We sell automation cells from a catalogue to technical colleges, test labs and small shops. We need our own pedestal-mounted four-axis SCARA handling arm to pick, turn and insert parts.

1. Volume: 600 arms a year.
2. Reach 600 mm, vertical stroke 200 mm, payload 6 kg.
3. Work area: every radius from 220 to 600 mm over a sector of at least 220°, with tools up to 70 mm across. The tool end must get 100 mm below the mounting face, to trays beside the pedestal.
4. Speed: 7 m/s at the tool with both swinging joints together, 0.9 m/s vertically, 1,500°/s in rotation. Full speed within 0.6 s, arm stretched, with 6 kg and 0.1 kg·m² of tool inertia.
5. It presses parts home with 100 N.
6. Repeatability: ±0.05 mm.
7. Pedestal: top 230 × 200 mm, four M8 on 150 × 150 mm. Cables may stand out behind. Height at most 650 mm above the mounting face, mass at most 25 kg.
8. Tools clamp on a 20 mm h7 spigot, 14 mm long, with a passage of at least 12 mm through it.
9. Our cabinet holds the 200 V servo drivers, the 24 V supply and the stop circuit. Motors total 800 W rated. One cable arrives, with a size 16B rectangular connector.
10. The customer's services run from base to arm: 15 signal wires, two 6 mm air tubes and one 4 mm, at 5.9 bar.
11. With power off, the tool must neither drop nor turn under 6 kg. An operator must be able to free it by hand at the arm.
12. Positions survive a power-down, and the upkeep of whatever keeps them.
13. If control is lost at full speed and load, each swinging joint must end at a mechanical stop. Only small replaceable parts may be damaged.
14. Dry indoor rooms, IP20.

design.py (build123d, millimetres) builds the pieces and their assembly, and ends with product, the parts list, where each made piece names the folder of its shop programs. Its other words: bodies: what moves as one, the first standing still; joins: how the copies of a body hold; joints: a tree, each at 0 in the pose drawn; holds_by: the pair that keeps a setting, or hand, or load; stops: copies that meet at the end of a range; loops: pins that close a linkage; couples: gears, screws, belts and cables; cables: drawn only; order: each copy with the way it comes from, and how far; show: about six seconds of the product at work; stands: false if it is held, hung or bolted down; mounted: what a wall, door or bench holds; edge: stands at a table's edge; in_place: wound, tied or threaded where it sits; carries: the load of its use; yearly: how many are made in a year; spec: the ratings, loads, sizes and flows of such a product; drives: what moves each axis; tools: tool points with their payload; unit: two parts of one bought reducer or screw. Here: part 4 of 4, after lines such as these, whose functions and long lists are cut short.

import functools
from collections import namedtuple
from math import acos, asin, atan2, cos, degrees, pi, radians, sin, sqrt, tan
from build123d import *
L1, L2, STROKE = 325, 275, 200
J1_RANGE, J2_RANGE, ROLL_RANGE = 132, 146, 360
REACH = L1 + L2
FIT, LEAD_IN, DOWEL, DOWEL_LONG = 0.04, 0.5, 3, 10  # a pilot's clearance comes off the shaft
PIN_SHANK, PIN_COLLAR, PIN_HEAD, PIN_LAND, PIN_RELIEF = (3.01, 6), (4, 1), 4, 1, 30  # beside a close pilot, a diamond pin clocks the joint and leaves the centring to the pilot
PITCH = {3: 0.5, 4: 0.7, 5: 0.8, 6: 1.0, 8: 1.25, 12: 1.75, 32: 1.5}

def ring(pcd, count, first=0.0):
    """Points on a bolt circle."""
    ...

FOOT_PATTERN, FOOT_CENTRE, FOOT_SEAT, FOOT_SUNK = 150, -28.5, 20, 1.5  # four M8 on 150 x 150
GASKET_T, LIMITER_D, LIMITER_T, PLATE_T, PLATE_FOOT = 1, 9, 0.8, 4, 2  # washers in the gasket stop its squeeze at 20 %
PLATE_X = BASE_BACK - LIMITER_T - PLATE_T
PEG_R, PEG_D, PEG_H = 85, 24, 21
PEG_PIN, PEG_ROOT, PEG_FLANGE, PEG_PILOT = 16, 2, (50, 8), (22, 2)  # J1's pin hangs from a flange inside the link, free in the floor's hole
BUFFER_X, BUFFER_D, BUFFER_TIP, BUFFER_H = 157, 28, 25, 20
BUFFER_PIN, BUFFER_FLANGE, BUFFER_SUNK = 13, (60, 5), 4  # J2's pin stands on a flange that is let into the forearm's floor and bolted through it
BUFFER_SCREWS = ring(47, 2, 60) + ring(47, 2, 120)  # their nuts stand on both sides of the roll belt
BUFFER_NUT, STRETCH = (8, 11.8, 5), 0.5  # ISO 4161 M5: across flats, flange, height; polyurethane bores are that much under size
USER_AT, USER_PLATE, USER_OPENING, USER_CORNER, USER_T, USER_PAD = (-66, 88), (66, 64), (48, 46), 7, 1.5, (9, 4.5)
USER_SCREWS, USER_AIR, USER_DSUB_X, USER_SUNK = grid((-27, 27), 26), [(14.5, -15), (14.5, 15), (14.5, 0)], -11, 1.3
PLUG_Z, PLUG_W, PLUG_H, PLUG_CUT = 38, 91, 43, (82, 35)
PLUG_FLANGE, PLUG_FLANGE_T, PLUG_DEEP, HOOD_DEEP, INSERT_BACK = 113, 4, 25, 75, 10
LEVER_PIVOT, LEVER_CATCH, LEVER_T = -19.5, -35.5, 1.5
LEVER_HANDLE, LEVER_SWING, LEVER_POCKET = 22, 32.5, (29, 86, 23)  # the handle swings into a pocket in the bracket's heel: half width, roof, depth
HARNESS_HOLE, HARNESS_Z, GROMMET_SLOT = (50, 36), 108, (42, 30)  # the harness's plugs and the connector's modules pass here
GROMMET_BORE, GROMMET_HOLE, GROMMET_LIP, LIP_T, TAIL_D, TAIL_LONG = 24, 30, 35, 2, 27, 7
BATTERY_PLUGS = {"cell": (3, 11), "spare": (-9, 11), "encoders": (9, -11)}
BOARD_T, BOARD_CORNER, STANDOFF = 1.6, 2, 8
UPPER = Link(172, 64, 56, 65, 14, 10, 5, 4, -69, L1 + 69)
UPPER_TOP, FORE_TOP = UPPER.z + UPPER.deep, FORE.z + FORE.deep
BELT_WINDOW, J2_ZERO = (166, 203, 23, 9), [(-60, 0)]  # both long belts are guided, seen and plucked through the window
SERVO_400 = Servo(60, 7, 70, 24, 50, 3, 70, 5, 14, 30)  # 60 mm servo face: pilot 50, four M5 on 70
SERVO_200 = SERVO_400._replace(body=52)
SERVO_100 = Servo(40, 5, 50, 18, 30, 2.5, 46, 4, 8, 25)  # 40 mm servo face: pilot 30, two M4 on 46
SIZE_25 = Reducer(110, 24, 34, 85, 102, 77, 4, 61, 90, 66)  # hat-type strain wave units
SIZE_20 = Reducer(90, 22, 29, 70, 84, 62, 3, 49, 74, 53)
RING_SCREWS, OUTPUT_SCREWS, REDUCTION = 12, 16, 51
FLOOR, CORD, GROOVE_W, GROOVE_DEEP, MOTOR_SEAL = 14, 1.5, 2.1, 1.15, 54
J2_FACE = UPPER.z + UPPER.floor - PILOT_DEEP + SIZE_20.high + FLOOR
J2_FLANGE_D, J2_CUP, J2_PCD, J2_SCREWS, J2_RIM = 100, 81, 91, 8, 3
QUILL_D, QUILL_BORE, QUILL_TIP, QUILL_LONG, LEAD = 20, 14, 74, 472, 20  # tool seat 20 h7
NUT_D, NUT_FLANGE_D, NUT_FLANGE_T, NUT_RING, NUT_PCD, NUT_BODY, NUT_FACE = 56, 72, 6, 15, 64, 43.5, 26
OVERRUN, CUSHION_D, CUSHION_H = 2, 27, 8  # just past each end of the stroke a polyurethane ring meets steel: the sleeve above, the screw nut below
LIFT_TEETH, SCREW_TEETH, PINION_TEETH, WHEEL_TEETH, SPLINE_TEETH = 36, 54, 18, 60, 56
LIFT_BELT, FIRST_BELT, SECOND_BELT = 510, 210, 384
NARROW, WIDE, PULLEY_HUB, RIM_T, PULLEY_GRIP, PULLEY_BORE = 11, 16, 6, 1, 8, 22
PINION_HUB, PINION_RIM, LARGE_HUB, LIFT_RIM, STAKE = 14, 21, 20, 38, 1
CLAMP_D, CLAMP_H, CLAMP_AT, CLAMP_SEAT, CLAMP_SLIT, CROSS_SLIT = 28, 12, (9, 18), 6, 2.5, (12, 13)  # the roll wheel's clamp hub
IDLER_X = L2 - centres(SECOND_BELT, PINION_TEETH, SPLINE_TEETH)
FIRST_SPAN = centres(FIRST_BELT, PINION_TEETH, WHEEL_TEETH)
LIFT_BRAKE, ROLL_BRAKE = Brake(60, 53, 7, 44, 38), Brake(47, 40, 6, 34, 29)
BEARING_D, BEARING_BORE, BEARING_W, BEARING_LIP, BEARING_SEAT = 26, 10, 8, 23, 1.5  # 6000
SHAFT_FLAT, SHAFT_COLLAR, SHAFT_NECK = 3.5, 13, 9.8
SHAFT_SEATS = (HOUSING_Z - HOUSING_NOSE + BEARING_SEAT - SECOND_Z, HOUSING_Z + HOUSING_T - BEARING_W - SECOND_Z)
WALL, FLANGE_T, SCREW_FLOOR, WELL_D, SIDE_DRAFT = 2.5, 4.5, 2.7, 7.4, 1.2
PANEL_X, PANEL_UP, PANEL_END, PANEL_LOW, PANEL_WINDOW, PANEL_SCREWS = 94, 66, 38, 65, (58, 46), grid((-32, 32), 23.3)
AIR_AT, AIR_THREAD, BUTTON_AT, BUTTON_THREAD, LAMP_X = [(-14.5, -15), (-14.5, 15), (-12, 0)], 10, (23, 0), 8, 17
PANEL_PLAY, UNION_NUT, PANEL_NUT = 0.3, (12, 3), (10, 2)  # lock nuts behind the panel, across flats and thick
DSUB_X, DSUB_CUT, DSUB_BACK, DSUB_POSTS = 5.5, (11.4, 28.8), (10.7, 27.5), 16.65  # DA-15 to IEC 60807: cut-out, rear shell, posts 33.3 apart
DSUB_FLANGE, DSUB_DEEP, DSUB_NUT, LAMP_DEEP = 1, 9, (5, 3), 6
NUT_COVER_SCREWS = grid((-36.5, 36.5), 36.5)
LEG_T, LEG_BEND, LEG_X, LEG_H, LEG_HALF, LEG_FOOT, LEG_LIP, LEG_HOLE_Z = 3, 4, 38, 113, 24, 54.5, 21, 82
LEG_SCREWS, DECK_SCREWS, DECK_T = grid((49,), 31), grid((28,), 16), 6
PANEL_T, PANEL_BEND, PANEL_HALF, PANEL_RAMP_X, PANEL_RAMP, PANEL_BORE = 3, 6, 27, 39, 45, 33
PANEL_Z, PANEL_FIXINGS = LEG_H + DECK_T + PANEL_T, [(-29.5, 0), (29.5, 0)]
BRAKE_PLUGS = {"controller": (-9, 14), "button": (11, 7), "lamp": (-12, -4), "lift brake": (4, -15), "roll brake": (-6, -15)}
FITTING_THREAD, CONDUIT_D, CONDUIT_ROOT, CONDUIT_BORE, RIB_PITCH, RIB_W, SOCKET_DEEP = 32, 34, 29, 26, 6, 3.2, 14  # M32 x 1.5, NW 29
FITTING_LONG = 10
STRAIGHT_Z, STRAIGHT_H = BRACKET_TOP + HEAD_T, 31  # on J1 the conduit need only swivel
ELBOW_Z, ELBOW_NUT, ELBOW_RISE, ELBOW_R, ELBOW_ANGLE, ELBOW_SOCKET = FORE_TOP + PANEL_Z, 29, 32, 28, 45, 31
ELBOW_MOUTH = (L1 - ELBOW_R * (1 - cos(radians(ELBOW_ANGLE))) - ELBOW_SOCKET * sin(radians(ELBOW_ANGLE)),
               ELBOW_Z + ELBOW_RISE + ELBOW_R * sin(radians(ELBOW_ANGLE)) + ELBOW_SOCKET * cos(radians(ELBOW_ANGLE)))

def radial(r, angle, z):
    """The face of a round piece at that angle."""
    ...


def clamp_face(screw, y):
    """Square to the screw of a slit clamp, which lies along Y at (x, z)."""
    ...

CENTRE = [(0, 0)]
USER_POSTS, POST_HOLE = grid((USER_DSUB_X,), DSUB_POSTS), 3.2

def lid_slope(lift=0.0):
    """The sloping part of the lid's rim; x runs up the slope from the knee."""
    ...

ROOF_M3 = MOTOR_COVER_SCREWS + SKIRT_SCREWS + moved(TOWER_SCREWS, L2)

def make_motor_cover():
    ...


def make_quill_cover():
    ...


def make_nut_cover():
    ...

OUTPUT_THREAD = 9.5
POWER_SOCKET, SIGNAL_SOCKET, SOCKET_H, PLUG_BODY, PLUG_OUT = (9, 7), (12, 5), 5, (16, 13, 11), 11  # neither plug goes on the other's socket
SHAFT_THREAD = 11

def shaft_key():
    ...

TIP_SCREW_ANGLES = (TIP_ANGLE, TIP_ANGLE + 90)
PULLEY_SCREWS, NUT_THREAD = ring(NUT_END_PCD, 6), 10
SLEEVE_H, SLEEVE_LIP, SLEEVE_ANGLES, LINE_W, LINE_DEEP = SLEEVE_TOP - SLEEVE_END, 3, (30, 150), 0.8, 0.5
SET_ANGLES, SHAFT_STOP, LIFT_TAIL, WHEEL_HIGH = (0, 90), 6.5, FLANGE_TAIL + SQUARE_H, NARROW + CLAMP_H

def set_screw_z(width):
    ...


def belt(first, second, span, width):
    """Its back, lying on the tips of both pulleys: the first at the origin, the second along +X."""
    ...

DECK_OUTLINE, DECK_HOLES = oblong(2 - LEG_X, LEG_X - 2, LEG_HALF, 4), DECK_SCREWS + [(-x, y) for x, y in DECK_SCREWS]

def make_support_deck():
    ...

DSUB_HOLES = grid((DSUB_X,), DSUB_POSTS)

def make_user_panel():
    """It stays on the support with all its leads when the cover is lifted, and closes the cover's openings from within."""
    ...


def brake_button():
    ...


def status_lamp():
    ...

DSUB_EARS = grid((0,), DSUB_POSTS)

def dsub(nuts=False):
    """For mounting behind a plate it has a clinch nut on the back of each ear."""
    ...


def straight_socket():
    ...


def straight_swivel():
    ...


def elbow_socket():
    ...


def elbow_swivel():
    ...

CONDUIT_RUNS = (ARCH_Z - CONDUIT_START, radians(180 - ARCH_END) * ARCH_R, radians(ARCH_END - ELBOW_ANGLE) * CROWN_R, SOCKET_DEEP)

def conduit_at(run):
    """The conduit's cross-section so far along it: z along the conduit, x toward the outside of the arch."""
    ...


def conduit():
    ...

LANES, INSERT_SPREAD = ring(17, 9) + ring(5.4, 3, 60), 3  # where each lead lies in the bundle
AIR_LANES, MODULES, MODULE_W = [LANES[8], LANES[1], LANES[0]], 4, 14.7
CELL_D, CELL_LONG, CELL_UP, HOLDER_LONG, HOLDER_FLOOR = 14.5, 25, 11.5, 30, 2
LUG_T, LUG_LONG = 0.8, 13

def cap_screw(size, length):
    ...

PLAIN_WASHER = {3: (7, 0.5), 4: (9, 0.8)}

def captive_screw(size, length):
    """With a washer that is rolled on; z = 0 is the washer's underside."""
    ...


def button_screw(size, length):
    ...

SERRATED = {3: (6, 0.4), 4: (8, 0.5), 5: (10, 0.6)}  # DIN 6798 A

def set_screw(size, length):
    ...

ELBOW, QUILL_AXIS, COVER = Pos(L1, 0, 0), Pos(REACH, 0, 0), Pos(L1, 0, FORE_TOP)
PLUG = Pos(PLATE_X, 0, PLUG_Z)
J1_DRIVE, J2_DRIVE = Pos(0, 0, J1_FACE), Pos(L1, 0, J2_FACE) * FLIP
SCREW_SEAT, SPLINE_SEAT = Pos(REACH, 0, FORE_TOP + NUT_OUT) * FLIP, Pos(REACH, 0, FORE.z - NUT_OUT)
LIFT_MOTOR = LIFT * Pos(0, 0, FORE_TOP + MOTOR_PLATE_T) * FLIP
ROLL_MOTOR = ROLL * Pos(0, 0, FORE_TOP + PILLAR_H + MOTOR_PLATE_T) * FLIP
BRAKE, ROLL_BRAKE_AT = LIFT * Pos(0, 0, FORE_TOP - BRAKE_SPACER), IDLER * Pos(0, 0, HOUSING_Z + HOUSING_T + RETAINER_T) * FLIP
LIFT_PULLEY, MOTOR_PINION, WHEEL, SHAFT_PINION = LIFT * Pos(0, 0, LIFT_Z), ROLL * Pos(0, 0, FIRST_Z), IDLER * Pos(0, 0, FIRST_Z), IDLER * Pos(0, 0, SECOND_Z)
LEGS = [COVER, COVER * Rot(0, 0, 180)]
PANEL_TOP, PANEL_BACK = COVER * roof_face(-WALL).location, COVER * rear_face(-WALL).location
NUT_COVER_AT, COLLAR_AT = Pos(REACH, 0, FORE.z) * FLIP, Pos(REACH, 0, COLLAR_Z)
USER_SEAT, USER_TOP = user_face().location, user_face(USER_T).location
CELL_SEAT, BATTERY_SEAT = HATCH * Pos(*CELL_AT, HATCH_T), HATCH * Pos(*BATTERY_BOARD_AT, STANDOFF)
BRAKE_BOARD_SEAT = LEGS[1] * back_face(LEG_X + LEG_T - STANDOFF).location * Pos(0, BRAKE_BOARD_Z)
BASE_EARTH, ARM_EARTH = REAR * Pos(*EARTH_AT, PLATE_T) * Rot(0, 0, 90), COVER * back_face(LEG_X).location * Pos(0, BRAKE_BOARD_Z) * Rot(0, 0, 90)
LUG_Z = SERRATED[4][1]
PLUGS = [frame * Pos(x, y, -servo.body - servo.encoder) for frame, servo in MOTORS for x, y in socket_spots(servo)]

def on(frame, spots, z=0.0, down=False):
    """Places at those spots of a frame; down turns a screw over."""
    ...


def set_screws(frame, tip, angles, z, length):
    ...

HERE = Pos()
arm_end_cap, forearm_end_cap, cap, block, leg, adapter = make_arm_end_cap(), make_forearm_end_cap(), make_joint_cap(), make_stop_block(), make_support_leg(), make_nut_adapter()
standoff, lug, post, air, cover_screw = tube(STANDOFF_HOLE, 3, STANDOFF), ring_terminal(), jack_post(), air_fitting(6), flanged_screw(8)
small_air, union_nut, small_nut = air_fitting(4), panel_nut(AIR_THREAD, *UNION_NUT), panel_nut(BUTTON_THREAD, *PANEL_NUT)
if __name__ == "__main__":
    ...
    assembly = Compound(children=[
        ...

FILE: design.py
        WHEEL * clamp_face(CLAMP_AT, -CLAMP_SEAT).location * cap_screw(4, 16),  # Wheel screw-1
        WHEEL * shaft_key(),  # Shaft key-1
        *[p * set_screw(3, 4) for p in set_screws(MOTOR_PINION, SHAFT_FLAT, SET_ANGLES, set_screw_z(NARROW), 4)],  # Pinion screw
        *[p * set_screw(3, 6) for p in set_screws(LIFT_PULLEY, SHAFT_FLAT, SET_ANGLES, set_screw_z(NARROW), 6)],  # Hub screw
        WHEEL * Pos(0, 0, 0.5) * belt(WHEEL_TEETH, PINION_TEETH, FIRST_SPAN, NARROW - 1),  # First roll belt-1
        SHAFT_PINION * Pos(0, 0, 0.5) * belt(PINION_TEETH, SPLINE_TEETH, L2 - IDLER_X, WIDE - 1),  # Second roll belt-1

        *[p * leg for p in LEGS],  # Support leg
        *[p * button_screw(4, 10) for f in LEGS for p in on(f, LEG_SCREWS, LEG_T)],  # Leg screw
        COVER * Pos(0, 0, LEG_H) * make_support_deck(),  # Support deck-1
        *[p * button_screw(4, 8) for p in on(COVER, DECK_HOLES, LEG_H - LEG_T, True) + on(COVER, PANEL_FIXINGS, PANEL_Z)],  # Deck screw
        COVER * make_motor_cover(),  # Motor cover-1
        COVER * make_user_panel(),  # User panel-1
        *[p * captive_screw(3, 6) for f in (PANEL_TOP, PANEL_BACK) for p in on(f, PANEL_SCREWS, WALL)],  # Panel screw
        *[p * air for p in on(PANEL_TOP, AIR_AT[:2]) + on(USER_TOP, USER_AIR[:2])],  # Air fitting
        *[p * small_air for p in on(PANEL_TOP, AIR_AT[2:]) + on(USER_TOP, USER_AIR[2:])],  # Small air fitting
        PANEL_TOP * Pos(*BUTTON_AT) * brake_button(),  # Brake button-1
        PANEL_TOP * Pos(DSUB_X, 0) * dsub(),  # User socket-1
        USER_SEAT * Pos(USER_DSUB_X, 0, -DSUB_FLANGE) * dsub(nuts=True),  # Inlet socket-1
        *[p * post for p in on(PANEL_TOP, DSUB_HOLES, DSUB_FLANGE) + on(USER_TOP, USER_POSTS)],  # Jack post
        PANEL_BACK * Pos(LAMP_X, 0) * status_lamp(),  # Status lamp-1
        *[p * union_nut for p in on(PANEL_TOP, AIR_AT, -PANEL_T) + on(USER_SEAT, USER_AIR)],  # Union nut
        *[p * small_nut for p in on(PANEL_TOP, [BUTTON_AT], -PANEL_T) + on(PANEL_BACK, [(LAMP_X, 0)], -PANEL_T)],  # Panel nut
        Pos(REACH, 0, FORE_TOP) * make_quill_cover(),  # Quill cover-1
        NUT_COVER_AT * make_nut_cover(),  # Nut cover-1
        *[p * cover_screw for p in on(COVER, ROOF_M3, SCREW_FLOOR) + on(NUT_COVER_AT, NUT_COVER_SCREWS, SCREW_FLOOR)],  # Cover screw
        Pos(0, 0, STRAIGHT_Z) * straight_socket(),  # Straight socket-1
        Pos(0, 0, STRAIGHT_Z) * straight_swivel(),  # Straight swivel-1
        HERE * conduit(),  # Conduit-1
        Pos(L1, 0, ELBOW_Z) * elbow_swivel(),  # Elbow swivel-1
        Pos(L1, 0, ELBOW_Z) * elbow_socket(),  # Elbow socket-1
    ])


# ---------------------------------------------------------------- Product data
def some(name, first, last=None):
    """Copies first to last; with one number."""
    return [f"{name}-{k}" for k in (range(first, last + 1) if last else range(1, first + 1))]


def one(*names):
    return [f"{name}-1" for name in names]


def made(name, material, finish, **more):
    return {name: {"folder": name.lower().replace(" ", "_"), "material": material, "finish": finish, **more}}


def unit(name, grams, finish="steel", material="steel", **more):
    return {"bought": name, "grams": grams, "finish": finish, "material": material, **more}


def inside(spots, d, z0, z1):
    return [{"male": False, "d": d, "pitch": PITCH[d], "from": [x, y, z0], "to": [x, y, z1]} for x, y in spots]


def outside(d, pitch, z0, z1):
    return [{"male": True, "d": d, "pitch": pitch, "from": [0, 0, z0], "to": [0, 0, z1]}]


def servo_parts(joint, name, servo, grams):
    thread = {"threads": inside(CENTRE, 5, servo.reach, servo.reach - SHAFT_THREAD)} if servo.side > 50 else {}
    return {f"{joint} stator": unit(name, grams[0], "dark grey paint"), f"{joint} rotor": unit(name, grams[1], **thread),
            f"{joint} encoder": unit(name, grams[2], "black plastic", "PBT-GF30")}


def reducer_parts(joint, name, size, grams):
    return {f"{joint} flexspline": unit(name, grams[0]), f"{joint} roller bearing": unit(name, grams[1], "blackened steel"),
            f"{joint} circular spline": unit(name, grams[2], "blackened steel", threads=inside(ring(size.out_pcd, OUTPUT_SCREWS), size.screw, size.high, size.high - OUTPUT_THREAD)),
            f"{joint} wave generator": unit(name, grams[3])}


def point(frame, x, y, z):
    return [round(v, 2) for v in (frame * Pos(x, y, z)).position]


def way(frame, x, y, z):
    return [round(a - b, 3) for a, b in zip((frame * Pos(x, y, z)).position, frame.position)]


def at(body, frame, spot, heading):
    return [body, point(frame, *spot), way(frame, *heading)]


def trunk(corners, a, y):
    """Points with headings along a run through corners (x, z, radius), in the lane a to its left and y across."""
    stations = []
    for before, (x, z, radius), after in zip(corners, corners[1:], corners[2:]):
        enter, leave = Vector(x - before[0], 0, z - before[1]).normalized(), Vector(after[0] - x, 0, after[1] - z).normalized()
        back = radius * tan(radians(enter.get_angle(leave)) / 2)
        for t, spot in ((enter, Vector(x, y, z) - enter * back), (leave, Vector(x, y, z) + leave * back)):
            stations.append(([round(v, 2) for v in spot + Vector(-t.Z, 0, t.X) * a], [round(v, 3) for v in t]))
    return stations


INSERT_X, CHANNEL_X, POLE = PLATE_X + INSERT_BACK, -163, 2.5
BASE_RUN = [(INSERT_X, PLUG_Z, 0), (-84, PLUG_Z, 34), (-84, HARNESS_Z, 34), (CHANNEL_X - 2, HARNESS_Z, 28), (CHANNEL_X - 2, 271, 36), (-56, 333, 40), (0, 333, 30), (0, STRAIGHT_Z, 0)]
ELBOW_RUN = [(*ELBOW_MOUTH, 0), (L1, ELBOW_Z + ELBOW_RISE + ELBOW_R * tan(radians(ELBOW_ANGLE / 2)), ELBOW_R), (L1, ELBOW_Z, 0)]
XP, XM, YP, YM, ZP, ZM = (1, 0, 0), (-1, 0, 0), (0, 1, 0), (0, -1, 0), (0, 0, 1), (0, 0, -1)


def harness(d, finish, lane, *ends, start=None):
    """A lead from the connector, or from its start on the user plate, up the bracket, through the conduit and the front leg's grommet, then on to its ends."""
    a, y = lane
    run = [["base", *station] for station in trunk(BASE_RUN, a, y)]
    points = [start, *run[3:]] if start else [["base", [INSERT_X, round(INSERT_SPREAD * y, 2), round(PLUG_Z + a, 2)], XP], *run[1:]]
    rise, arch, crown, _ = CONDUIT_RUNS
    for run in (rise, rise + arch / 2, rise + arch, rise + arch + crown / 2, rise + arch + crown):
        section = conduit_at(run)
        points.append(["conduit", [round(v, 2) for v in section.origin + section.x_dir * a + Vector(0, y, 0)], [round(v, 3) for v in section.z_dir]])
    points += [["conduit", *station] for station in trunk(ELBOW_RUN, a, y)]
    points += [fore(a, y, LEG_H - 1, ZM), fore(LEG_H - 1 - LEG_HOLE_Z, y, LEG_HOLE_Z + a, XP), fore(LEG_X + LEG_T + LIP_T + TAIL_LONG, y, LEG_HOLE_Z + a, XP)]
    return {"d": d, "finish": finish, "through": points + list(ends)}


def behind_plate(x, y, deep):
    return at("base", USER_TOP, (x, y, -deep), ZM)


def fore(x, y, high, heading):
    return at("forearm", COVER, (x, y, high), heading)


def plug_end(body, number):
    return at(body, PLUGS[number], (-PLUG_OUT, 0, -PLUG_BODY[2] / 2 - 1), XP)


def under_panel(x, y, deep):
    return at("forearm", PANEL_TOP, (x, y, -deep), ZP)


def lead(d, finish, *points):
    return {"d": d, "finish": finish, "through": list(points)}


CORES = ((-1, "red rubber"), (1, "black rubber"))  # plus is on pin 1 of every plug


def pair(*points):
    """Red and black cores, side by side in y."""
    return [lead(1.5, finish, *[[body, [x, round(y + side * POLE / 2, 2), z], heading] for body, (x, y, z), heading in points]) for side, finish in CORES]


def from_insert(y, z):
    return ["base", [INSERT_X, y, z], XP]


def put(names, way_in, travel, **more):
    return {"put": names if isinstance(names, list) else [names], "from": list(way_in), "travel": travel, **more}


def round_in(name, first, angles):
    """Set screws, each along its own radius."""
    return [put(f"{name}-{first + k}", (round(cos(radians(a)), 4), round(sin(radians(a)), 4), 0), 20) for k, a in enumerate(angles)]


def drive_steps(joint, n, out, back, *pins):
    """A cup flange with its motor and reducer; out is the way that the motor's shaft points; the pins are pressed into the bare flange."""
    return {"group": f"{joint} drive", "steps": [
        {"group": f"{joint} motor", "steps": [
            {"put": one(f"{joint} stator", f"{joint} rotor", f"{joint} encoder")}, put(f"Shaft seal-{n}", out, 40),
            put(f"Key-{n}", XP, 10), put(f"Generator hub-{n}", out, 30)]},
        {"put": one(f"{joint} flange")}, *[put(pin, back, 15) for pin in pins], put(f"Motor seal-{n}", back, 25), put(f"@{joint} motor", back, 60),
        put(f"{joint} flange seal-1", out, 40), put(one(*[f"{joint} {p}" for p in ("flexspline", "roller bearing", "circular spline", "wave generator")]), out, 50),
        put(some(f"{joint} ring screw", RING_SCREWS), out, 45), put(f"Generator washer-{n}", out, 30), put([f"Shaft screw-{n}", *some("Generator screw", 3 * n - 2, 3 * n)], out, 30),
        put(some("Motor screw", 4 * n - 3, 4 * n), back, 30),  # tightened last and crosswise while the motor creeps, so that the flexspline centres the generator
        put(f"{joint} output seal-1", out, 15)]}


SILVER, WHITE, BLACK, ANODISED = "#b9c1cb paint", "#ecebe9 plastic", "black plastic", "#c3c9d2 anodised"
BLACK_ANODISED = "#151517 anodised"
AL, AL_SHEET, STEEL_SHEET, STAINLESS, DUCTILE = "aluminium 6061-T6", "aluminium 5052-H32", "steel DC01", "stainless steel 303", "structural steel S355"
QUILL_SET = "ball screw spline 20 x 20, hollow shaft, two nuts with support bearings"
CONDUIT_SET = "corrugated conduit NW29 with straight and 45 degree swivel fittings M32"
CONNECTOR, BRAKE_UNIT = "heavy-duty connector 16B, modular, 250 V 10 A", "spring-applied brake 24 V 7 W 0.5 Nm"
ROLL_BRAKE_UNIT = "spring-applied holding brake 24 V 6 W 0.5 Nm, 47 mm"
GLAND_THREAD = outside(FITTING_THREAD, 1.5, 0, -FITTING_LONG)
POWER, SIGNAL, EARTH, AIR = "orange rubber", "green rubber", "yellow rubber", "blue plastic"
ROOF_UP, REAR_OUT, SLOPE_UP = [way(f, 0, 0, 1) for f in (PANEL_TOP, PANEL_BACK, lid_slope().location)]
ROOF_DOWN, REAR_IN = [way(f, 0, 0, -1) for f in (PANEL_TOP, PANEL_BACK)]
STANDARD = {
    "ISO4762 M3x20": ["Retainer screw"], "ISO4762 M3x12": ["Generator screw"], "ISO4762 M3x16": ["J2 output screw"], "ISO4762 M3x30": ["J2 ring screw"], "ISO4762 M3x35": ["Brake screw"],
    "ISO4762 M4x8": ["Connector screw"], "ISO4762 M4x10": ["Small motor screw"],
    "ISO4762 M4x16": ["J1 output screw", "J2 flange screw", "Adapter screw", "Nut screw", "Pulley screw", "Collar screw", "Wheel screw"],
    "ISO4762 M4x25": ["J1 flange screw"], "ISO4762 M4x35": ["J1 ring screw"], "ISO4762 M5x12": ["Shaft screw"], "ISO4762 M5x16": ["Motor screw"],
    "ISO4762 M12x30": ["Block screw"], "ISO10642 M6x20": ["Peg screw"], "ISO10642 M5x16": ["Buffer screw"], "ISO7380 M3x5": ["Holder screw"], "ISO7380 M3x6": ["Board screw", "Bottom screw"],
    "ISO7380 M3x8": ["Hatch screw", "User plate screw"], "ISO7380 M4x8": ["Deck screw"], "ISO7380 M4x10": ["Leg screw"],
    "ISO7380 M3x12": ["Cam screw"], "ISO7380 M4x12": ["Earth stud"], "ISO7089 M4": ["Gasket washer"], "ISO10642 M3x16": ["Head screw"],
    "ISO4026 M3x4": ["Pinion screw"], "ISO4026 M3x6": ["Hub screw"], "ISO4026 M4x6": ["Sleeve screw"], "ISO4026 M5x10": ["Tip screw"], "ISO10511 M4": ["Earth nut"],
    "ISO2338 3x10": ["Dowel"], "STANDOFF M3x8": ["Standoff"], "BEARING 6000": ["Bearing inner ring", "Bearing outer ring"],
    f"ORING {SIZE_25.seal}x{CORD}": ["J1 flange seal"], f"ORING {SIZE_25.out_seal}x{CORD}": ["J1 output seal"], f"ORING {SIZE_20.seal}x{CORD}": ["J2 flange seal"],
    f"ORING {SIZE_20.out_seal}x{CORD}": ["J2 output seal"], f"ORING {MOTOR_SEAL}x{CORD}": ["Motor seal"]}

product = {
    "name": "Four-axis SCARA handling robot, 600 mm",
    "yearly": 600,
    "pieces": {
        **made("Base", "aluminium A356", SILVER), **made("Rear plate", "mild steel S235", SILVER), **made("Rear gasket", "rubber NBR", "black rubber"),
        **made("Bracket", "aluminium A356", SILVER), **made("Bracket lid", AL_SHEET, SILVER), **made("Bracket head", AL, SILVER),
        **made("Stop block", "steel C45", "blackened steel"), **made("Stop peg", DUCTILE, "blackened steel"), **made("Buffer peg", DUCTILE, "zinc steel"),
        **made("J1 flange", AL, BLACK_ANODISED), **made("J2 flange", AL, BLACK_ANODISED),
        **made("Generator hub", "steel C45", "steel"), **made("Generator washer", STEEL_SHEET, "steel"),
        **made("Upper arm", "aluminium 6063-T6", ANODISED), **made("Forearm", "aluminium 6063-T6", ANODISED),
        **made("Arm end cap", "ABS", "#d5d8dc plastic"), **made("Forearm end cap", "ABS", "#d5d8dc plastic"), **made("Joint cap", "PC-ABS", WHITE),
        **made("Motor cover", "PC-ABS V0", WHITE), **made("Quill cover", "PC-ABS", WHITE), **made("Nut cover", "PC-ABS", WHITE),
        **made("Nut adapter", AL, "aluminium"), **made("Screw pulley", AL, "aluminium", set=True), **made("Spline pulley", AL, "aluminium", set=True),
        **made("Lift pulley", AL, "aluminium", set=True), **made("Roll wheel", AL, "aluminium", set=True),
        **made("Lift flange", AL, "aluminium"), **made("Nut flange", AL, "aluminium"), **made("Wheel flange", AL, "aluminium"),
        **made("Bearing housing", AL, "aluminium"), **made("Tension cam", "free-cutting steel 11SMnPb30", "blackened steel"), **made("User plate", AL_SHEET, SILVER),
        **made("Intermediate shaft", "steel C45", "steel"), **made("Roll carrier", AL, "aluminium"), **made("Bearing retainer", STEEL_SHEET, "zinc steel"),
        **made("Lift motor plate", "mild steel S235", "zinc steel"), **made("Roll motor plate", "mild steel S235", "zinc steel"), **made("Brake spacer", AL, "aluminium"),
        **made("Bearing spacer", AL, "aluminium"), **made("Bottom plate", AL_SHEET, "aluminium"), **made("Battery hatch", AL_SHEET, SILVER),
        **made("Sleeve", STAINLESS, "chrome"), **made("Tip collar", STAINLESS, "chrome"), **made("Stop collar", STAINLESS, "stainless steel"),
        **made("Bellows", "silicone", "#d9d2c8 rubber"), **made("Support leg", AL_SHEET, "aluminium"), **made("Support deck", AL, "aluminium"),
        **made("User panel", AL_SHEET, "#ecebe9 paint"),
        **made("Battery board", "FR4", "green plastic"), **made("Brake board", "FR4", "green plastic"),
        **servo_parts("J1", "AC servo motor 200 V 400 W 1.27 Nm, 3000/6500 rpm, 60 mm, absolute encoder", SERVO_400, (840, 230, 80)),
        **servo_parts("J2", "AC servo motor 200 V 200 W 0.64 Nm, 3000/6500 rpm, 60 mm, absolute encoder", SERVO_200, (560, 160, 80)),
        **servo_parts("Quill", "AC servo motor 200 V 100 W 0.32 Nm, 3000/6500 rpm, 40 mm, shaft with two flats, absolute encoder", SERVO_100, (260, 80, 35)),
        **reducer_parts("J1", "strain wave reducer, hat type, size 25, 50:1, with crossed roller bearing", SIZE_25, (120, 520, 490, 160)),
        **reducer_parts("J2", "strain wave reducer, hat type, size 20, 50:1, with crossed roller bearing", SIZE_20, (80, 350, 290, 90)),
        "Quill": unit(QUILL_SET, 555, "chrome"), "Nut bearing": unit(QUILL_SET, 190),
        "Screw nut": unit(QUILL_SET, 325, threads=inside(PULLEY_SCREWS, 4, NUT_FACE, NUT_FACE - NUT_THREAD)),
        "Spline nut": unit(QUILL_SET, 390, threads=inside(PULLEY_SCREWS, 4, NUT_FACE, NUT_FACE - NUT_THREAD)),
        "Brake magnet": unit(BRAKE_UNIT, 160, "zinc steel"), "Brake disc": unit(BRAKE_UNIT, 10, "brown plastic", "phenolic laminate"),
        "Roll brake magnet": unit(ROLL_BRAKE_UNIT, 105, "zinc steel"), "Roll brake disc": unit(ROLL_BRAKE_UNIT, 5, "brown plastic", "phenolic laminate"),
        "Motor pinion": unit(f"timing pulley {PINION_TEETH}-3GT for a 10 mm belt, flanged, bore 8 H7, hub with two M3", 21, "blackened steel", threads=[
            {"male": False, "d": 3, "pitch": PITCH[3], **{end: point(radial(d / 2, angle, set_screw_z(NARROW)).location, 0, 0, 0) for end, d in (("from", PINION_HUB), ("to", SERVO_100.shaft))}} for angle in SET_ANGLES]),
        "Shaft pinion": unit(f"timing pulley {PINION_TEETH}-3GT for a 15 mm belt, flanged, plain bore 8 H7", 21, "blackened steel"),

        "Block washer": unit("washer ISO 7092 M12, 300 HV", 2.8, "zinc steel"), "Quill circlip": unit("circlip DIN 471 20 x 1.2", 1.3, "blackened steel", "spring steel", flexible=True),
        "Quill cushion": unit(f"polyurethane buffer ring {CUSHION_D} x {QUILL_D - STRETCH} x {CUSHION_H}, 90 Shore A", 2.5, "#c98a2b rubber", "TPU"),
        "Peg sleeve": unit(f"polyurethane buffer sleeve {PEG_D} x {PEG_PIN - STRETCH} x {PEG_H}, 95 Shore A", 6.5, "#2b2e35 plastic", "TPU"),
        "Buffer nut": unit("hexagon flange nut ISO 4161 M5, class 10", 1.8, "zinc steel", threads=inside(CENTRE, 5, 0, BUFFER_NUT[2])),
        "Lift belt": unit(f"timing belt {LIFT_BELT}-3GT-10", 12, "black rubber", "rubber CR"),
        "First roll belt": unit(f"timing belt {FIRST_BELT}-3GT-10", 5, "black rubber", "rubber CR"),
        "Second roll belt": unit(f"timing belt {SECOND_BELT}-3GT-15", 14, "black rubber", "rubber CR"),
        "Key": unit("parallel key DIN 6885 A 5x5x16", 3), "Shaft seal": unit("rotary shaft seal 14x26x5 NBR", 3, "black rubber", "rubber NBR"),
        "Diamond pin": unit(f"diamond locating pin with collar, hardened and ground, shank {DOWEL} p6 x {PIN_SHANK[1]}, head {DOWEL - FIT:g} x {PIN_HEAD}", 0.6),
        "Shaft key": unit("parallel key DIN 6885 A 2x2x20", 0.6), "Cable tie": unit("cable tie 3.6 x 140", 0.6, BLACK, "PA6"),
        **{name: unit(f"slit strain relief grommet, bore {GROMMET_BORE}, for a {hole} hole in {wall} mm sheet", grams, "black rubber", "rubber EPDM")
           for name, hole, wall, grams in (("Base grommet", "{} x {}".format(*GROMMET_SLOT), PLATE_T, 9), ("Leg grommet", GROMMET_HOLE, LEG_T, 5))},
        "Motor plug": unit("keyed servo power plug, 4 poles, 250 V 10 A", 5, BLACK, "PBT-GF30 V0"), "Encoder plug": unit("keyed servo encoder plug, 7 poles, 30 V 1 A", 5, "grey plastic", "PBT-GF30 V0"),
        "Buffer": unit(f"conical polyurethane buffer {BUFFER_D} x {BUFFER_H}, bore {BUFFER_PIN - STRETCH}, 95 Shore A", 10, "#cfcfcf plastic", "TPU"),
        "Connector housing": unit(CONNECTOR, 100, "#a4abb8 paint", "aluminium"), "Connector hood": unit(CONNECTOR, 180, "#a4abb8 paint", "aluminium"),
        "Connector lever": unit(CONNECTOR, 50, "stainless steel"), "Connector insert": unit(CONNECTOR, 90, "grey plastic", "PC"),
        "Straight socket": unit(CONDUIT_SET, 9, BLACK, "PA6", threads=GLAND_THREAD), "Straight swivel": unit(CONDUIT_SET, 23, BLACK, "PA6"),
        "Elbow socket": unit(CONDUIT_SET, 36, BLACK, "PA6", threads=GLAND_THREAD), "Elbow swivel": unit(CONDUIT_SET, 37, BLACK, "PA6"),
        "Conduit": unit(CONDUIT_SET, 60, "#26262a plastic", "PA6"),
        "Air fitting": unit("push-in bulkhead union 6 mm, M10x1", 9, "nickel", "brass", threads=outside(AIR_THREAD, 1, 0, -12)),
        "Small air fitting": unit("push-in bulkhead union 4 mm, M10x1", 9, "nickel", "brass", threads=outside(AIR_THREAD, 1, 0, -12)),
        "Brake button": unit("push button 24 V 1 A, M8x0.75", 5, "nickel", "brass", threads=outside(BUTTON_THREAD, 0.75, 0, -12)),
        "Status lamp": unit("LED panel lamp 24 V 0.3 W, M8x0.75", 3, "nickel", "brass", threads=outside(BUTTON_THREAD, 0.75, 0, -LAMP_DEEP)),
        **{name: unit(f"thin lock nut M{d}x{pitch}", grams, "nickel", "brass", threads=[{"male": False, "d": d, "pitch": pitch, "from": [0, 0, 0], "to": [0, 0, -thick]}])
           for name, d, pitch, (_, thick), grams in (("Union nut", AIR_THREAD, 1, UNION_NUT, 1.2), ("Panel nut", BUTTON_THREAD, 0.75, PANEL_NUT, 0.6))},
        "User socket": unit("D-sub socket, 15 pins, with dust cap", 12, "nickel"), "Jack post": unit("D-sub jack post M3", 1, "nickel", "brass", threads=outside(3, 0.5, 0, -5)),
        "Inlet socket": unit("D-sub socket, 15 pins, for rear mounting, with M3 clinch nuts and dust cap", 13, "nickel", threads=inside(DSUB_EARS, 3, DSUB_FLANGE, -DSUB_NUT[1])),
        "Cell holder": unit("holder for one 1/2 AA cell, with leads", 5, BLACK, "PA6"), "Backup cell": unit("lithium primary cell ER14250 3.6 V 1.2 Ah", 10, "purple plastic"),
        **{name: unit(f"socket screw M4x{length} with captive washer, ISO 10644", grams, "blackened steel", threads=outside(4, PITCH[4], -1, PLAIN_WASHER[4][1] - length))
           for name, length, grams in (("Slot screw", 12, 2.3), ("Carrier screw", 14, 2.5))},
        **{name: unit(f"{kind} screw M{d}x{length} with captive serrated washer DIN 6798 A", grams, "zinc steel", threads=outside(d, PITCH[d], 0, SERRATED[d][1] - length))
           for name, kind, d, length, grams in (("Plate screw", "button head", 4, 12, 1.7), ("Bracket screw", "socket", 5, 12, 3.3), ("Lid screw", "socket", 3, 6, 0.8))},
        "Earth terminal": unit("crimp ring terminal M4", 1, "tin", "copper"), "Earth washer": unit("serrated lock washer DIN 6798 A 4.3", 0.1, "zinc steel"),
        "Panel screw": unit("socket screw M3x6 with captive washer, ISO 10644, dry nylon locking patch", 0.8, "zinc steel", threads=outside(3, PITCH[3], -1, PLAIN_WASHER[3][1] - 6)),
        **{name: unit("flanged button screw ISO 7380-2 M3x8, dry nylon locking patch", 0.7, "zinc steel", threads=outside(3, PITCH[3], -1, -8)) for name in ("End cap screw", "Cap screw", "Cover screw")},
        **{piece: {"bought": name} for name, pieces in STANDARD.items() for piece in pieces}},
    "bodies": {
        "base": one("Base"),
        "lever": one("Connector lever"),
        "J1 input": one("J1 rotor", "J1 wave generator", "Key", "Generator hub", "Generator washer", "Shaft screw") + some("Generator screw", 3),
        "upper arm": one("Upper arm", "J1 circular spline", "J1 output seal", "J2 circular spline", "J2 output seal", "Stop peg", "Peg sleeve") + some("Peg screw", 4) + some("Diamond pin", 2) + some("Arm end cap", 2)
        + some("End cap screw", 4) + some("Joint cap", 2) + some("Cap screw", 8) + some("J1 output screw", OUTPUT_SCREWS) + some("J2 output screw", OUTPUT_SCREWS),
        "conduit": one("Conduit", "Straight swivel", "Elbow swivel"),
        "J2 input": one("J2 rotor", "J2 wave generator") + ["Key-2", "Generator hub-2", "Generator washer-2", "Shaft screw-2"] + some("Generator screw", 4, 6),
        "forearm": one("Forearm", "J2 flange", "J2 stator", "J2 encoder", "J2 flexspline", "J2 roller bearing", "J2 flange seal", "Buffer", "Buffer peg", "Lift motor plate", "Roll motor plate", "Brake magnet",
                       "Lift belt", "First roll belt", "Second roll belt", "Roll carrier", "Bearing housing", "Bearing spacer", "Bearing retainer", "Roll brake magnet", "Support deck", "Brake board", "Motor cover", "User panel",
                       "Small air fitting", "Brake button", "User socket", "Status lamp", "Quill cover", "Nut cover", "Elbow socket")
        + ["Diamond pin-3", "Cable tie-2", "Motor seal-2", "Shaft seal-2", "Earth stud-2", "Earth washer-2", "Earth terminal-2", "Earth nut-2"]
        + some("Motor screw", 5, 8) + some("Motor plug", 2, 4) + some("Encoder plug", 2, 4) + some("End cap screw", 5, 8)
        + some("Standoff", 3, 4) + some("Board screw", 3, 4) + [copy for name, count in {
            "J2 flange screw": J2_SCREWS, "J2 ring screw": RING_SCREWS, "Buffer screw": 4, "Buffer nut": 4, "Forearm end cap": 2, "Nut adapter": 2, "Adapter screw": 12, "Nut bearing": 2, "Nut screw": 12, "Quill stator": 2,
            "Quill encoder": 2, "Small motor screw": 4, "Slot screw": 8, "Carrier screw": 4, "Brake spacer": 3, "Brake screw": 3, "Bearing outer ring": 2, "Retainer screw": 3, "Tension cam": 3, "Cam screw": 3,
            "Support leg": 2, "Leg screw": 4, "Deck screw": 6, "Leg grommet": 2, "Panel screw": 8, "Air fitting": 2, "Union nut": 3, "Panel nut": 2, "Jack post": 2, "Cover screw": 14}.items() for copy in some(name, count)],
        "spline nut": one("Spline nut", "Spline pulley", "Sleeve") + ["Nut flange-2"] + some("Pulley screw", 7, 12) + some("Sleeve screw", 2),
        "quill": one("Quill", "Stop collar", "Collar screw", "Quill circlip", "Bellows", "Tip collar") + some("Tip screw", 2) + some("Quill cushion", 2),
        "screw nut": one("Screw nut", "Screw pulley", "Nut flange") + some("Pulley screw", 6),
        "lift input": one("Quill rotor", "Lift pulley", "Brake disc") + some("Lift flange", 2) + some("Hub screw", 2),
        "intermediate": one("Intermediate shaft", "Shaft pinion", "Roll wheel", "Wheel flange", "Wheel screw", "Shaft key", "Roll brake disc") + some("Bearing inner ring", 2),
        "roll input": ["Quill rotor-2", "Motor pinion-1"] + some("Pinion screw", 2)},
    # Screws that clamp metal on metal are set with medium threadlocker, but for those that carry the earth. No liquid threadlocker goes on or near a moulding, which it would crack:
    # cover, cap, end cap and panel screws lock by a dry nylon patch and are tightened to 0.25 Nm over its drag, 15 MPa under flange or washer; the screws of the boards and the cell holder go in dry.
    # The stop blocks' screws are class 12.9 at 70 Nm, the pegs' class 10.9 at 9 Nm (M6) and 5 Nm (M5); the roll wheel's clamp screw takes 3 Nm.
    "joins": [[a, b, "press"] for a, b in [
        ("Dowel-1", "Base-1"),  # m6 in H7
        ("Diamond pin-1", "Upper arm-1"), ("Diamond pin-2", "Upper arm-1"), ("Diamond pin-3", "J2 flange-1"),  # p6 in H7, with retaining compound; the punch's socket sets the lands square to the radius
        ("Peg sleeve-1", "Stop peg-1"), ("Buffer-1", "Buffer peg-1"), ("Quill cushion-1", "Quill-1"), ("Quill cushion-2", "Quill-1"),  # stretched on
        ("Standoff-1", "Battery hatch-1"), ("Standoff-2", "Battery hatch-1"), ("Standoff-3", "Support leg-2"), ("Standoff-4", "Support leg-2"),  # self-clinching
        ("Shaft seal-1", "J1 stator-1"), ("Shaft seal-2", "J2 stator-1"), ("Shaft pinion-1", "Intermediate shaft-1"),  # the pinion with retaining compound
        ("Bearing inner ring-1", "Intermediate shaft-1"), ("Bearing inner ring-2", "Intermediate shaft-1")]]  # journals ground to k5, drawn at 10
    + [[plug, encoder, "snap"] for kind in ("Motor plug", "Encoder plug") for plug, encoder in zip(some(kind, 4), ("J1 encoder-1", "J2 encoder-1", "Quill encoder-1", "Quill encoder-2"))]
    + [[pulley, flange, "stake"] for pulley, flange in zip(one("Lift pulley", "Lift pulley", "Screw pulley", "Spline pulley", "Roll wheel"), some("Lift flange", 2) + some("Nut flange", 2) + one("Wheel flange"))]
    + [["Backup cell-1", "Cell holder-1", "snap"], ["Bellows-1", "Tip collar-1", "snap"], ["Base grommet-1", "Rear plate-1", "snap"], ["Leg grommet-1", "Support leg-1", "snap"], ["Leg grommet-2", "Support leg-2", "snap"],
       ["Stop collar-1", "Quill-1", "clamp"], ["Roll wheel-1", "Intermediate shaft-1", "clamp"], ["Quill circlip-1", "Quill-1", "snap"], ["Cable tie-1", "Base grommet-1", "tie"], ["Cable tie-2", "Leg grommet-1", "tie"]],
    "joints": [  # shoulder and elbow each have their whole range; together they keep to KEEP_OUT
        {"name": "shoulder", "type": "hinge", "on": "base", "moves": "upper arm", "at": [0, 0, UPPER.z - 18], "axis": ZP, "range": [-J1_RANGE, J1_RANGE]},
        {"name": "elbow", "type": "hinge", "on": "upper arm", "moves": "forearm", "at": [L1, 0, J2_FACE - 26], "axis": ZP, "range": [-J2_RANGE, J2_RANGE]},
        {"name": "roll", "type": "hinge", "on": "forearm", "moves": "spline nut", "at": point(SPLINE_SEAT, 0, 0, 5), "axis": ZP, "range": [-ROLL_RANGE, ROLL_RANGE]},
        {"name": "lift", "type": "slide", "on": "spline nut", "moves": "quill", "at": point(SPLINE_SEAT, 0, 0, 5), "axis": ZP, "range": [-STROKE, 0]},
        {"name": "conduit swivel", "type": "hinge", "on": "base", "moves": "conduit", "at": [0, 0, STRAIGHT_Z + 4], "axis": ZP},
        {"name": "J1 motor", "type": "hinge", "on": "base", "moves": "J1 input", "at": point(J1_DRIVE, 0, 0, -5), "axis": ZP},
        {"name": "J2 motor", "type": "hinge", "on": "forearm", "moves": "J2 input", "at": point(J2_DRIVE, 0, 0, -5), "axis": ZP},
        {"name": "screw nut turn", "type": "hinge", "on": "forearm", "moves": "screw nut", "at": point(SCREW_SEAT, 0, 0, 5), "axis": ZP},
        {"name": "lift motor", "type": "hinge", "on": "forearm", "moves": "lift input", "at": point(LIFT_MOTOR, 0, 0, -5), "axis": ZP},
        {"name": "intermediate turn", "type": "hinge", "on": "forearm", "moves": "intermediate", "at": point(SHAFT_PINION, 0, 0, sum(SHAFT_SEATS) / 2 + BEARING_W / 2), "axis": ZP},
        {"name": "roll motor", "type": "hinge", "on": "forearm", "moves": "roll input", "at": point(ROLL_MOTOR, 0, 0, -5), "axis": ZP},
        {"name": "connector lock", "type": "hinge", "on": "base", "moves": "lever", "at": point(PLUG, LEVER_PIVOT, 0, -1), "axis": YP, "range": [0, LEVER_SWING], "holds_by": "hand"}],
    "stops": [{"joint": "connector lock", "at": 0, "between": ["Connector lever-1", "Connector hood-1"]}, {"joint": "connector lock", "at": LEVER_SWING, "between": ["Connector lever-1", "Rear plate-1"]},
              {"joint": "lift", "at": OVERRUN, "between": ["Quill cushion-2", "Sleeve-1"]}, {"joint": "lift", "at": -STROKE - OVERRUN, "between": ["Quill cushion-1", "Screw nut-1"]}],
    "loops": [{"between": ["conduit", "forearm"], "at": [L1, 0, ELBOW_Z + ELBOW_NUT - 4], "axis": ZP}],
    "couples": [
        {"follows": "J1 motor", "drive": "shoulder", "ratio": REDUCTION, "between": ["J1 wave generator-1", "J1 circular spline-1"], "unit": True},
        {"follows": "J2 motor", "drive": "elbow", "ratio": -REDUCTION, "between": ["J2 wave generator-1", "J2 circular spline-1"], "unit": True},
        {"follows": "screw nut turn", "drive": "lift", "ratio": -360 / LEAD, "between": ["Screw nut-1", "Quill-1"], "unit": True},  # the nut also turns 1:1 with the roll, to hold the height
        {"follows": "lift motor", "drive": "screw nut turn", "between": ["Lift pulley-1", "Screw pulley-1"], "belt": "Lift belt-1"},
        {"follows": "intermediate turn", "drive": "roll", "between": ["Shaft pinion-1", "Spline pulley-1"], "belt": "Second roll belt-1"},
        {"follows": "roll motor", "drive": "intermediate turn", "between": ["Motor pinion-1", "Roll wheel-1"], "belt": "First roll belt-1"}],
    "drives": [
        {"joint": "shoulder", "by": ["J1 stator-1", "J1 rotor-1"], "rated": 48, "peak": 127, "speed": 420, "brake": False},
        {"joint": "elbow", "by": ["J2 stator-1", "J2 rotor-1"], "rated": 24, "peak": 73, "speed": 720, "brake": False},
        {"joint": "lift", "by": ["Quill stator-1", "Quill rotor-1"], "rated": 130, "peak": 390, "speed": 1100, "brake": True, "with": "roll"},
        {"joint": "roll", "by": ["Quill stator-2", "Quill rotor-2"], "rated": 3.1, "peak": 9.3, "speed": 2000, "brake": True}],
    "tools": [{"on": "Quill-1", "at": [REACH, 0, QUILL_TIP], "payload_kg": 6}],
    # Rails, all from the controller, which fuses each of them, through the base connector:
    #   200 V three-phase from each of four drivers: J1 2.8 A (8.4 A peak) on 0.5 mm2, J2 1.6 A (4.8 A) on 0.34 mm2, lift and roll 1.1 A (3.3 A) on 0.25 mm2; orange leads with earth cores
    #   5 V 0.15 A and serial data for each encoder: green leads to its driver; 3.6 V 0.1 mA from the backup cell, through a diode and 100 ohms, joins them behind the connector
    #   24 V 0.6 A: grey lead to the brake board, which feeds both brakes (lift 0.3 A, roll 0.25 A) from the controller's brake output or from the fused release button, and the status lamp
    #   the stop button and gate are wired to the controller, whose two channels cut all drivers and the brake output
    #   earth: yellow leads to a stud in the rear plate and one on the forearm's support, each on a serrated washer; bare spots and serrated washers under the plate's, the bracket's
    #   and the lid's screws, and bare milled faces under bracket and head, bond base, bracket, lid and head to the first; the user panel is screwed to the support
    # User lines, from the plate on the base's flank to the forearm's panel: 15 cores of 24 V 1 A and three air tubes, 0.59 MPa
    # All twelve leads of the harness are tied in a grommet at each end and twist between them. The leads of J1 and of the hatch have loops, so that their plates can be drawn out.
    "cables": [
        lead(5.5, POWER, from_insert(-33, 27), ["base", [-100, -36, 60], ZP], ["base", [-72, -36, 87], XP], ["base", [-44, -34, 59], ZM], plug_end("base", 0)),
        lead(4, SIGNAL, from_insert(33, 27), ["base", [-100, 42, 40], (0.7, 0.2, 0.7)], ["base", [-72, 46, 54], XP], ["base", [-46, 30, 40], (0.5, -0.6, -0.6)], plug_end("base", 1)),
        lead(2.5, EARTH, from_insert(-34, 48), ["base", [-106, -41, 69], ZP], ["base", [-121, -42, 88], XM], at("base", BASE_EARTH, (LUG_LONG, 0, LUG_Z + 2.4), XM)),
        *[lead(1.5, finish, at("base", CELL_SEAT, (side * (HOLDER_LONG / 2 - 1), -9, CELL_UP + 1), (0, -0.8, 0.6)), at("base", CELL_SEAT, (2.5 + 8.5 * side, -14.5, 17 - 2 * side), (-0.7 * side, -0.7, 0)),
               at("base", BATTERY_SEAT * Pos(*BATTERY_PLUGS["cell"]), (side * POLE / 2, 0, BOARD_T), ZM)) for side, finish in CORES],
        *[lead(1.5, finish, at("base", BATTERY_SEAT * Pos(*BATTERY_PLUGS["encoders"]), (side * POLE / 2, 0, BOARD_T), ZP), *run["through"])
          for (side, finish), run in zip(CORES, pair(["base", [-70, 20, 117], XP], ["base", [-42, 20, 88], ZM], ["base", [-80, 28, 52], XM], ["base", [INSERT_X, 33, 48], XM]))],
        *[harness(d, AIR, lane, under_panel(*spot, 12), start=behind_plate(*inlet, 12)) for d, lane, spot, inlet in zip((6, 6, 4), AIR_LANES, AIR_AT, USER_AIR)],
        harness(5.5, "grey rubber", LANES[2], under_panel(DSUB_X, 0, DSUB_DEEP), start=behind_plate(USER_DSUB_X, 0, USER_T + DSUB_FLANGE + DSUB_DEEP)),
        harness(4, POWER, LANES[3], plug_end("forearm", 4)),
        harness(4, SIGNAL, LANES[6], plug_end("forearm", 5)),
        harness(4, POWER, LANES[9], fore(82, 3, 88, XP), fore(110, 9, 88, XP), plug_end("forearm", 6)),
        harness(4, SIGNAL, LANES[7], fore(82, -9, 87, XP), fore(110, -9, 88, XP), plug_end("forearm", 7)),
        *[harness(d, finish, lane, fore(66, side * 14, 61, (0, side * 0.7, -0.7)), fore(48, side * 29, 46, XM), fore(-10, side * 30, 48, XM), fore(-28, side * 23, 32, (0, -side * 0.5, -0.8)), plug_end("forearm", number))
          for d, finish, lane, side, number in ((4.5, POWER, LANES[4], 1, 2), (4, SIGNAL, LANES[5], -1, 3))],
        harness(3.5, "grey rubber", LANES[10], fore(65, 13, 70, (0, 0.9, -0.4)), fore(48, 29, 62, XM), fore(5, 20, 57, (-0.8, -0.6, 0)), at("forearm", BRAKE_BOARD_SEAT, (*BRAKE_PLUGS["controller"], BOARD_T), ZM)),
        harness(2.5, EARTH, LANES[11], fore(65, -15, 75, (0, -0.9, -0.4)), fore(46, -28, 66, XM), fore(22, -16, 58, YP), at("forearm", ARM_EARTH, (LUG_LONG, 0, LUG_Z + 2.4), (-0.8, 0, -0.6))),
        *pair(at("forearm", BRAKE_BOARD_SEAT, (*BRAKE_PLUGS["button"], BOARD_T), ZP), fore(10, -22, 60, (0.6, -0.4, 0.7)), fore(42, -30, 92, XP), fore(96, -24, 102, XP), under_panel(*BUTTON_AT, 12)),
        *pair(at("forearm", BRAKE_BOARD_SEAT, (*BRAKE_PLUGS["lamp"], BOARD_T), ZP), fore(-12, -8, 60, ZP), fore(-28, -1, 82, XM), at("forearm", PANEL_BACK, (LAMP_X, 0, -LAMP_DEEP), ZP)),
        *pair(at("forearm", BRAKE_BOARD_SEAT, (*BRAKE_PLUGS["lift brake"], BOARD_T), ZP), fore(14, 24, 26, XP), fore(33, 18, 4, ZM), fore(50, 10, -33, XP),
              at("forearm", BRAKE, (-LIFT_BRAKE.body / 2, 0, -11), XP)),
        *pair(at("forearm", BRAKE_BOARD_SEAT, (*BRAKE_PLUGS["roll brake"], BOARD_T), ZP), fore(30, -28, 30, XP), fore(100, -28, 26, XP),
              at("forearm", ROLL_BRAKE_AT, (*ring(ROLL_BRAKE.body, 1, 135)[0], -11), (0.7, -0.7, 0)))],
    # The long belts are endless: the lift belt hangs on its pulley before the brake closes the cage, and the roll shaft comes down through both loops. Both nuts' pulleys enter their loops
    # from below, flange last, while these are held open through the belt window and the forearm's open end. The quill is screwed through its nuts off a transfer sleeve
    # Zeros: J1 and J2 by a pin through their H7 holes, from the links' open rear ends; the roll by a straightedge on the tool seat's flat; the lift with the upper cushion on the sleeve.
    "order": [
        {"put": one("Base")}, put("Dowel-1", ZP, 15), put(some("Stop block", 2), ZP, 15), put(some("Block washer", 2), ZM, 135), put(some("Block screw", 2), ZM, 165),
        drive_steps("J1", 1, ZP, ZM), put("@J1 drive", ZP, 130), put(some("J1 flange screw", RING_SCREWS), ZP, 35),
        {"group": "upper arm set", "steps": [
            {"put": one("Upper arm")}, put("Diamond pin-1", ZM, 15), put("Diamond pin-2", ZP, 70),  # each over an anvil behind the floor: J1's stands through the access hole
            {"put": one("Stop peg"), "path": [[0, 0, 36], [-PEG_R, 0, 0], [0, 0, 60]]}, put(some("Peg screw", 4), ZM, 45), put("Peg sleeve-1", ZM, 25)]},
        put("@upper arm set", ZP, 30), put(some("J1 output screw", OUTPUT_SCREWS), ZP, 80),
        drive_steps("J2", 2, ZM, ZP, "Diamond pin-3"), put("@J2 drive", ZP, 70), put(some("J2 output screw", OUTPUT_SCREWS), ZM, 25),
        {"group": "forearm set", "steps": [
            {"put": one("Forearm")}, put("Buffer peg-1", ZM, 10), put(some("Buffer screw", 4), ZM, 40),
            *[{"put": [f"Buffer nut-{k + 1}"], "path": [[0, 0, 15], [sum(BELT_WINDOW[:2]) / 2 - BUFFER_X - x, -y, 0], [0, 0, 35]]} for k, (x, y) in enumerate(BUFFER_SCREWS)], put("Buffer-1", ZM, 25)]},
        put("@forearm set", ZP, 105), put(some("J2 flange screw", J2_SCREWS), ZP, 70),
        put("Nut adapter-1", ZP, 15), put(some("Adapter screw", 6), ZP, 30), put("Nut adapter-2", ZM, 15), put(some("Adapter screw", 7, 12), ZM, 30),
        {"group": "screw pulley set", "steps": [{"put": one("Screw pulley")}, put("Nut flange-1", ZM, 10)]},
        {"group": "spline nut set", "steps": [
            {"group": "spline pulley set", "steps": [{"put": one("Spline pulley")}, put("Nut flange-2", ZM, 10)]},
            {"put": ["Nut bearing-2", "Spline nut-1"]}, put("@spline pulley set", ZP, 10), put(some("Pulley screw", 7, 12), ZP, 35)]},
        {"group": "lift set", "steps": [
            {"group": "lift pulley set", "steps": [{"put": one("Lift pulley")}, put("Lift flange-1", ZM, 15), put("Lift flange-2", ZP, 10)]},
            {"put": one("Lift motor plate")}, put(one("Quill stator", "Quill rotor", "Quill encoder"), ZP, 35), put(some("Small motor screw", 2), ZP, 20),
            put("@lift pulley set", ZM, 25), *round_in("Hub screw", 1, SET_ANGLES), {"put": one("Lift belt"), "in_place": "threaded"},
            put(some("Brake spacer", 3), ZM, 30), put(one("Brake magnet", "Brake disc"), ZM, 15), put(some("Brake screw", 3), ZM, 45)]},
        put("@lift set", ZP, 50), put(["Nut bearing-1", "Screw nut-1"], ZP, 35), put(some("Nut screw", 6), ZP, 25),  # left slack, until the screw nut has settled on the quill, run from end to end
        put("@screw pulley set", ZM, 70), put(some("Pulley screw", 6), ZM, 75), {"put": one("Second roll belt"), "in_place": "threaded"},
        {"group": "roll carrier set", "steps": [
            {"group": "shaft set", "steps": [
                {"put": one("Intermediate shaft")}, put(one("Bearing inner ring", "Bearing outer ring"), ZM, 35), put("Shaft pinion-1", ZM, 25),
                put("Bearing spacer-1", ZP, 75), put(["Bearing inner ring-2", "Bearing outer ring-2"], ZP, 55)]},
            {"group": "wheel set", "steps": [{"put": one("Roll wheel")}, put("Wheel flange-1", ZM, 20)]},
            {"put": one("Roll carrier")}, put("Bearing housing-1", ZP, 80), put("@shaft set", ZP, 95), put("Bearing retainer-1", ZP, 50), put("Shaft key-1", XP, 5),
            put(one("Roll brake magnet", "Roll brake disc"), ZP, 50), put(some("Retainer screw", 3), ZP, 55), put("@wheel set", ZP, 45), put("Wheel screw-1", YM, 35)]},
        put("@roll carrier set", ZP, 50), put("@spline nut set", ZM, 55), put(some("Nut screw", 7, 12), ZM, 25), put("Quill-1", ZM, 480),
        put(some("Tension cam", 2), ZP, 15), put(some("Cam screw", 2), ZP, 20), put(some("Slot screw", 4), ZP, 20), put(some("Carrier screw", 4), ZP, 25),
        {"group": "roll motor set", "steps": [
            {"put": one("Roll motor plate")}, put(["Quill stator-2", "Quill rotor-2", "Quill encoder-2"], ZP, 35), put(some("Small motor screw", 3, 4), ZP, 20),
            put("Motor pinion-1", ZM, 25), *round_in("Pinion screw", 1, SET_ANGLES)]},
        {"put": one("First roll belt"), "in_place": "threaded"}, put("Tension cam-3", ZP, 15), put("Cam screw-3", ZP, 20), put("@roll motor set", ZP, 30), put(some("Slot screw", 5, 8), ZP, 20),
        put("Quill cushion-1", ZP, 35), put("Stop collar-1", ZP, 25), put("Quill circlip-1", ZP, 12), put("Collar screw-1", YM, 35), put("Sleeve-1", ZM, 150), *round_in("Sleeve screw", 1, SLEEVE_ANGLES),
        put("Nut cover-1", ZM, 170), put(some("Cover screw", 11, 14), ZM, 15), put("Quill cushion-2", ZM, 75),
        {"group": "tip set", "steps": [{"put": one("Tip collar")}, put("Bellows-1", ZP, 20)]}, put("@tip set", ZM, 75), *round_in("Tip screw", 1, TIP_SCREW_ANGLES),
        {"group": "support", "steps": [
            {"group": "front leg", "steps": [
                {"put": one("Support leg")}, put("Earth stud-2", XP, 15), put("Earth washer-2", XM, 10), put("Earth terminal-2", XM, 10), put("Earth nut-2", XM, 10), put("Leg grommet-1", XP, 8), {"put": ["Cable tie-2"], "in_place": "tied"}]},
            {"group": "rear leg", "steps": [
                {"put": ["Support leg-2"]}, put(some("Standoff", 3, 4), XM, 12), put("Leg grommet-2", XP, 8), put("Brake board-1", XP, 10), put(some("Board screw", 3, 4), XP, 12)]},
            {"put": one("Support deck")}, put("@front leg", ZM, 10), put("@rear leg", ZM, 10), put(some("Deck screw", 4), ZM, 10)]},
        {"group": "user panel set", "steps": [
            {"put": one("User panel")}, put(some("Air fitting", 2) + one("Small air fitting", "Brake button", "User socket"), ROOF_UP, 20), put(some("Jack post", 2), ROOF_UP, 12), put("Status lamp-1", REAR_OUT, 12),
            put(some("Union nut", 3) + one("Panel nut"), ROOF_DOWN, 20), put("Panel nut-2", REAR_IN, 12)]},
        # The harness is wired and tested on the bench as one unit, from the user panel to the connector's modules and the inlet D-sub, which pass the rear plate's opening; it is changed as one.
        # The inlet D-sub is drawn out through the base's flank on the slack of its lead, and screwed to the back of the user plate; the air tubes push into their unions there.
        {"group": "cable unit", "steps": [
            {"put": ["@support"]}, put("@user panel set", ZP, 125), put(some("Deck screw", 5, 6), ZP, 15),
            put(one("Straight socket", "Straight swivel", "Conduit", "Elbow swivel", "Elbow socket"), ZP, 30), put("Bracket head-1", ZM, 15)]},
        {"group": "rear set", "steps": [
            {"put": one("Rear plate")}, put("Earth stud-1", XM, 15), put("Earth washer-1", XP, 10), put("Earth terminal-1", XP, 10), put("Earth nut-1", XP, 10),
            put("Bracket-1", XM, 10), put(some("Bracket screw", 4), XP, 20),
            put(one("Connector housing", "Connector insert", "Connector lever", "Connector hood"), XM, 20), put(some("Connector screw", 4), XM, 15)]},
        {"group": "gasket set", "steps": [{"put": one("Rear gasket")}, put(some("Gasket washer", 6), XM, 5)]},
        put("@gasket set", XM, 10), put("@rear set", XM, 40), put(some("Plate screw", 6), XM, 15),
        put("@cable unit", ZP, 30), put(some("Leg screw", 4), ZP, 20), put(some("Head screw", 4), ZP, 25),
        {"put": one("Base grommet"), "path": [[24, 0, 0], [0, 0, -135]]}, {"put": one("Cable tie"), "in_place": "tied"},
        put(one("Motor plug", "Encoder plug"), ZM, 10), put(some("Motor plug", 2, 4) + some("Encoder plug", 2, 4), ZP, 10),
        {"group": "user plate set", "steps": [
            {"put": one("User plate")}, put(some("Air fitting", 3, 4) + ["Small air fitting-2"], YP, 20), put(some("Union nut", 4, 6), YM, 20), put("Inlet socket-1", YM, 20), put(some("Jack post", 3, 4), YP, 12)]},
        put("@user plate set", YP, 20), put(some("User plate screw", 4), YP, 15), put("Bottom plate-1", ZM, 10), put(some("Bottom screw", 6), ZM, 15),
        {"group": "battery set", "steps": [
            {"put": one("Battery hatch")}, put(some("Standoff", 2), ZP, 12), put("Battery board-1", ZM, 10), put(some("Board screw", 2), ZM, 12),
            put("Cell holder-1", ZM, 10), put(some("Holder screw", 2), ZM, 25), put("Backup cell-1", ZM, 20)]},
        {"put": ["@battery set"], "path": [[0, 0, 52], [0, -110, 0]]}, {"put": some("Hatch screw", 4), "path": [[0, 0, 52], [0, -110, 0]]},
        put("Bracket lid-1", SLOPE_UP, 10), put(some("Lid screw", 4), XM, 12), put(some("Lid screw", 5, 6), SLOPE_UP, 12),
        put("Motor cover-1", ZP, 290), put("Quill cover-1", ZP, 270), put(some("Cover screw", 10), ZP, 20), put(some("Panel screw", 4), ROOF_UP, 12), put(some("Panel screw", 5, 8), REAR_OUT, 12),
        put("Joint cap-1", ZP, 10), put(some("Cap screw", 4), ZP, 25), put("Joint cap-2", ZM, 10), put(some("Cap screw", 5, 8), ZM, 25),
        put(["Arm end cap-1", "Forearm end cap-1"], XM, 10), put(["Arm end cap-2", "Forearm end cap-2"], XP, 10),
        put(some("End cap screw", 2) + some("End cap screw", 5, 6), XM, 15), put(some("End cap screw", 3, 4) + some("End cap screw", 7, 8), XP, 15)],
    "show": [
        {"move": {"shoulder": -55, "elbow": -50, "roll": 90}, "seconds": 1.2}, {"move": {"lift": -180}, "seconds": 0.6}, {"move": {"lift": 0}, "seconds": 0.6},
        {"move": {"shoulder": 80, "elbow": -105, "roll": -180}, "seconds": 1.6}, {"move": {"lift": -180}, "seconds": 0.6}, {"move": {"lift": 0}, "seconds": 0.6},
        {"move": {"shoulder": 0, "elbow": 0, "roll": 0}, "seconds": 1.2}],
    "stands": False, "mounted": one("Base"), "edge": [1, 0, 90],  # it is bolted to a pedestal, round which the quill may go below the foot
    # For dry rooms: the rear gasket beds the plate and keeps out dust; hatch, bottom plate and covers close without seals.
    "spec": {"grams": 19500, "volts": 200, "watts": 800, "ip": 20, "mates": [["Base-1", f"holes {FOOT_PATTERN}"]],
             "loads": [{"on": "Quill-1", "newtons": 100, "way": ZP, "at": [REACH, 0, QUILL_TIP]}],
             "flows": [{"of": "air", "bar": 5.9, "in": point(USER_TOP, *inlet, 9), "out": point(PANEL_TOP, *outlet, 9), "bore": bore} for inlet, outlet, bore in zip(USER_AIR, AIR_AT, (4, 4, 2.5))]},  # from union to union, through the harness's three tubes
    "carries": [{"on": one("Quill"), "newtons": 60}],
}
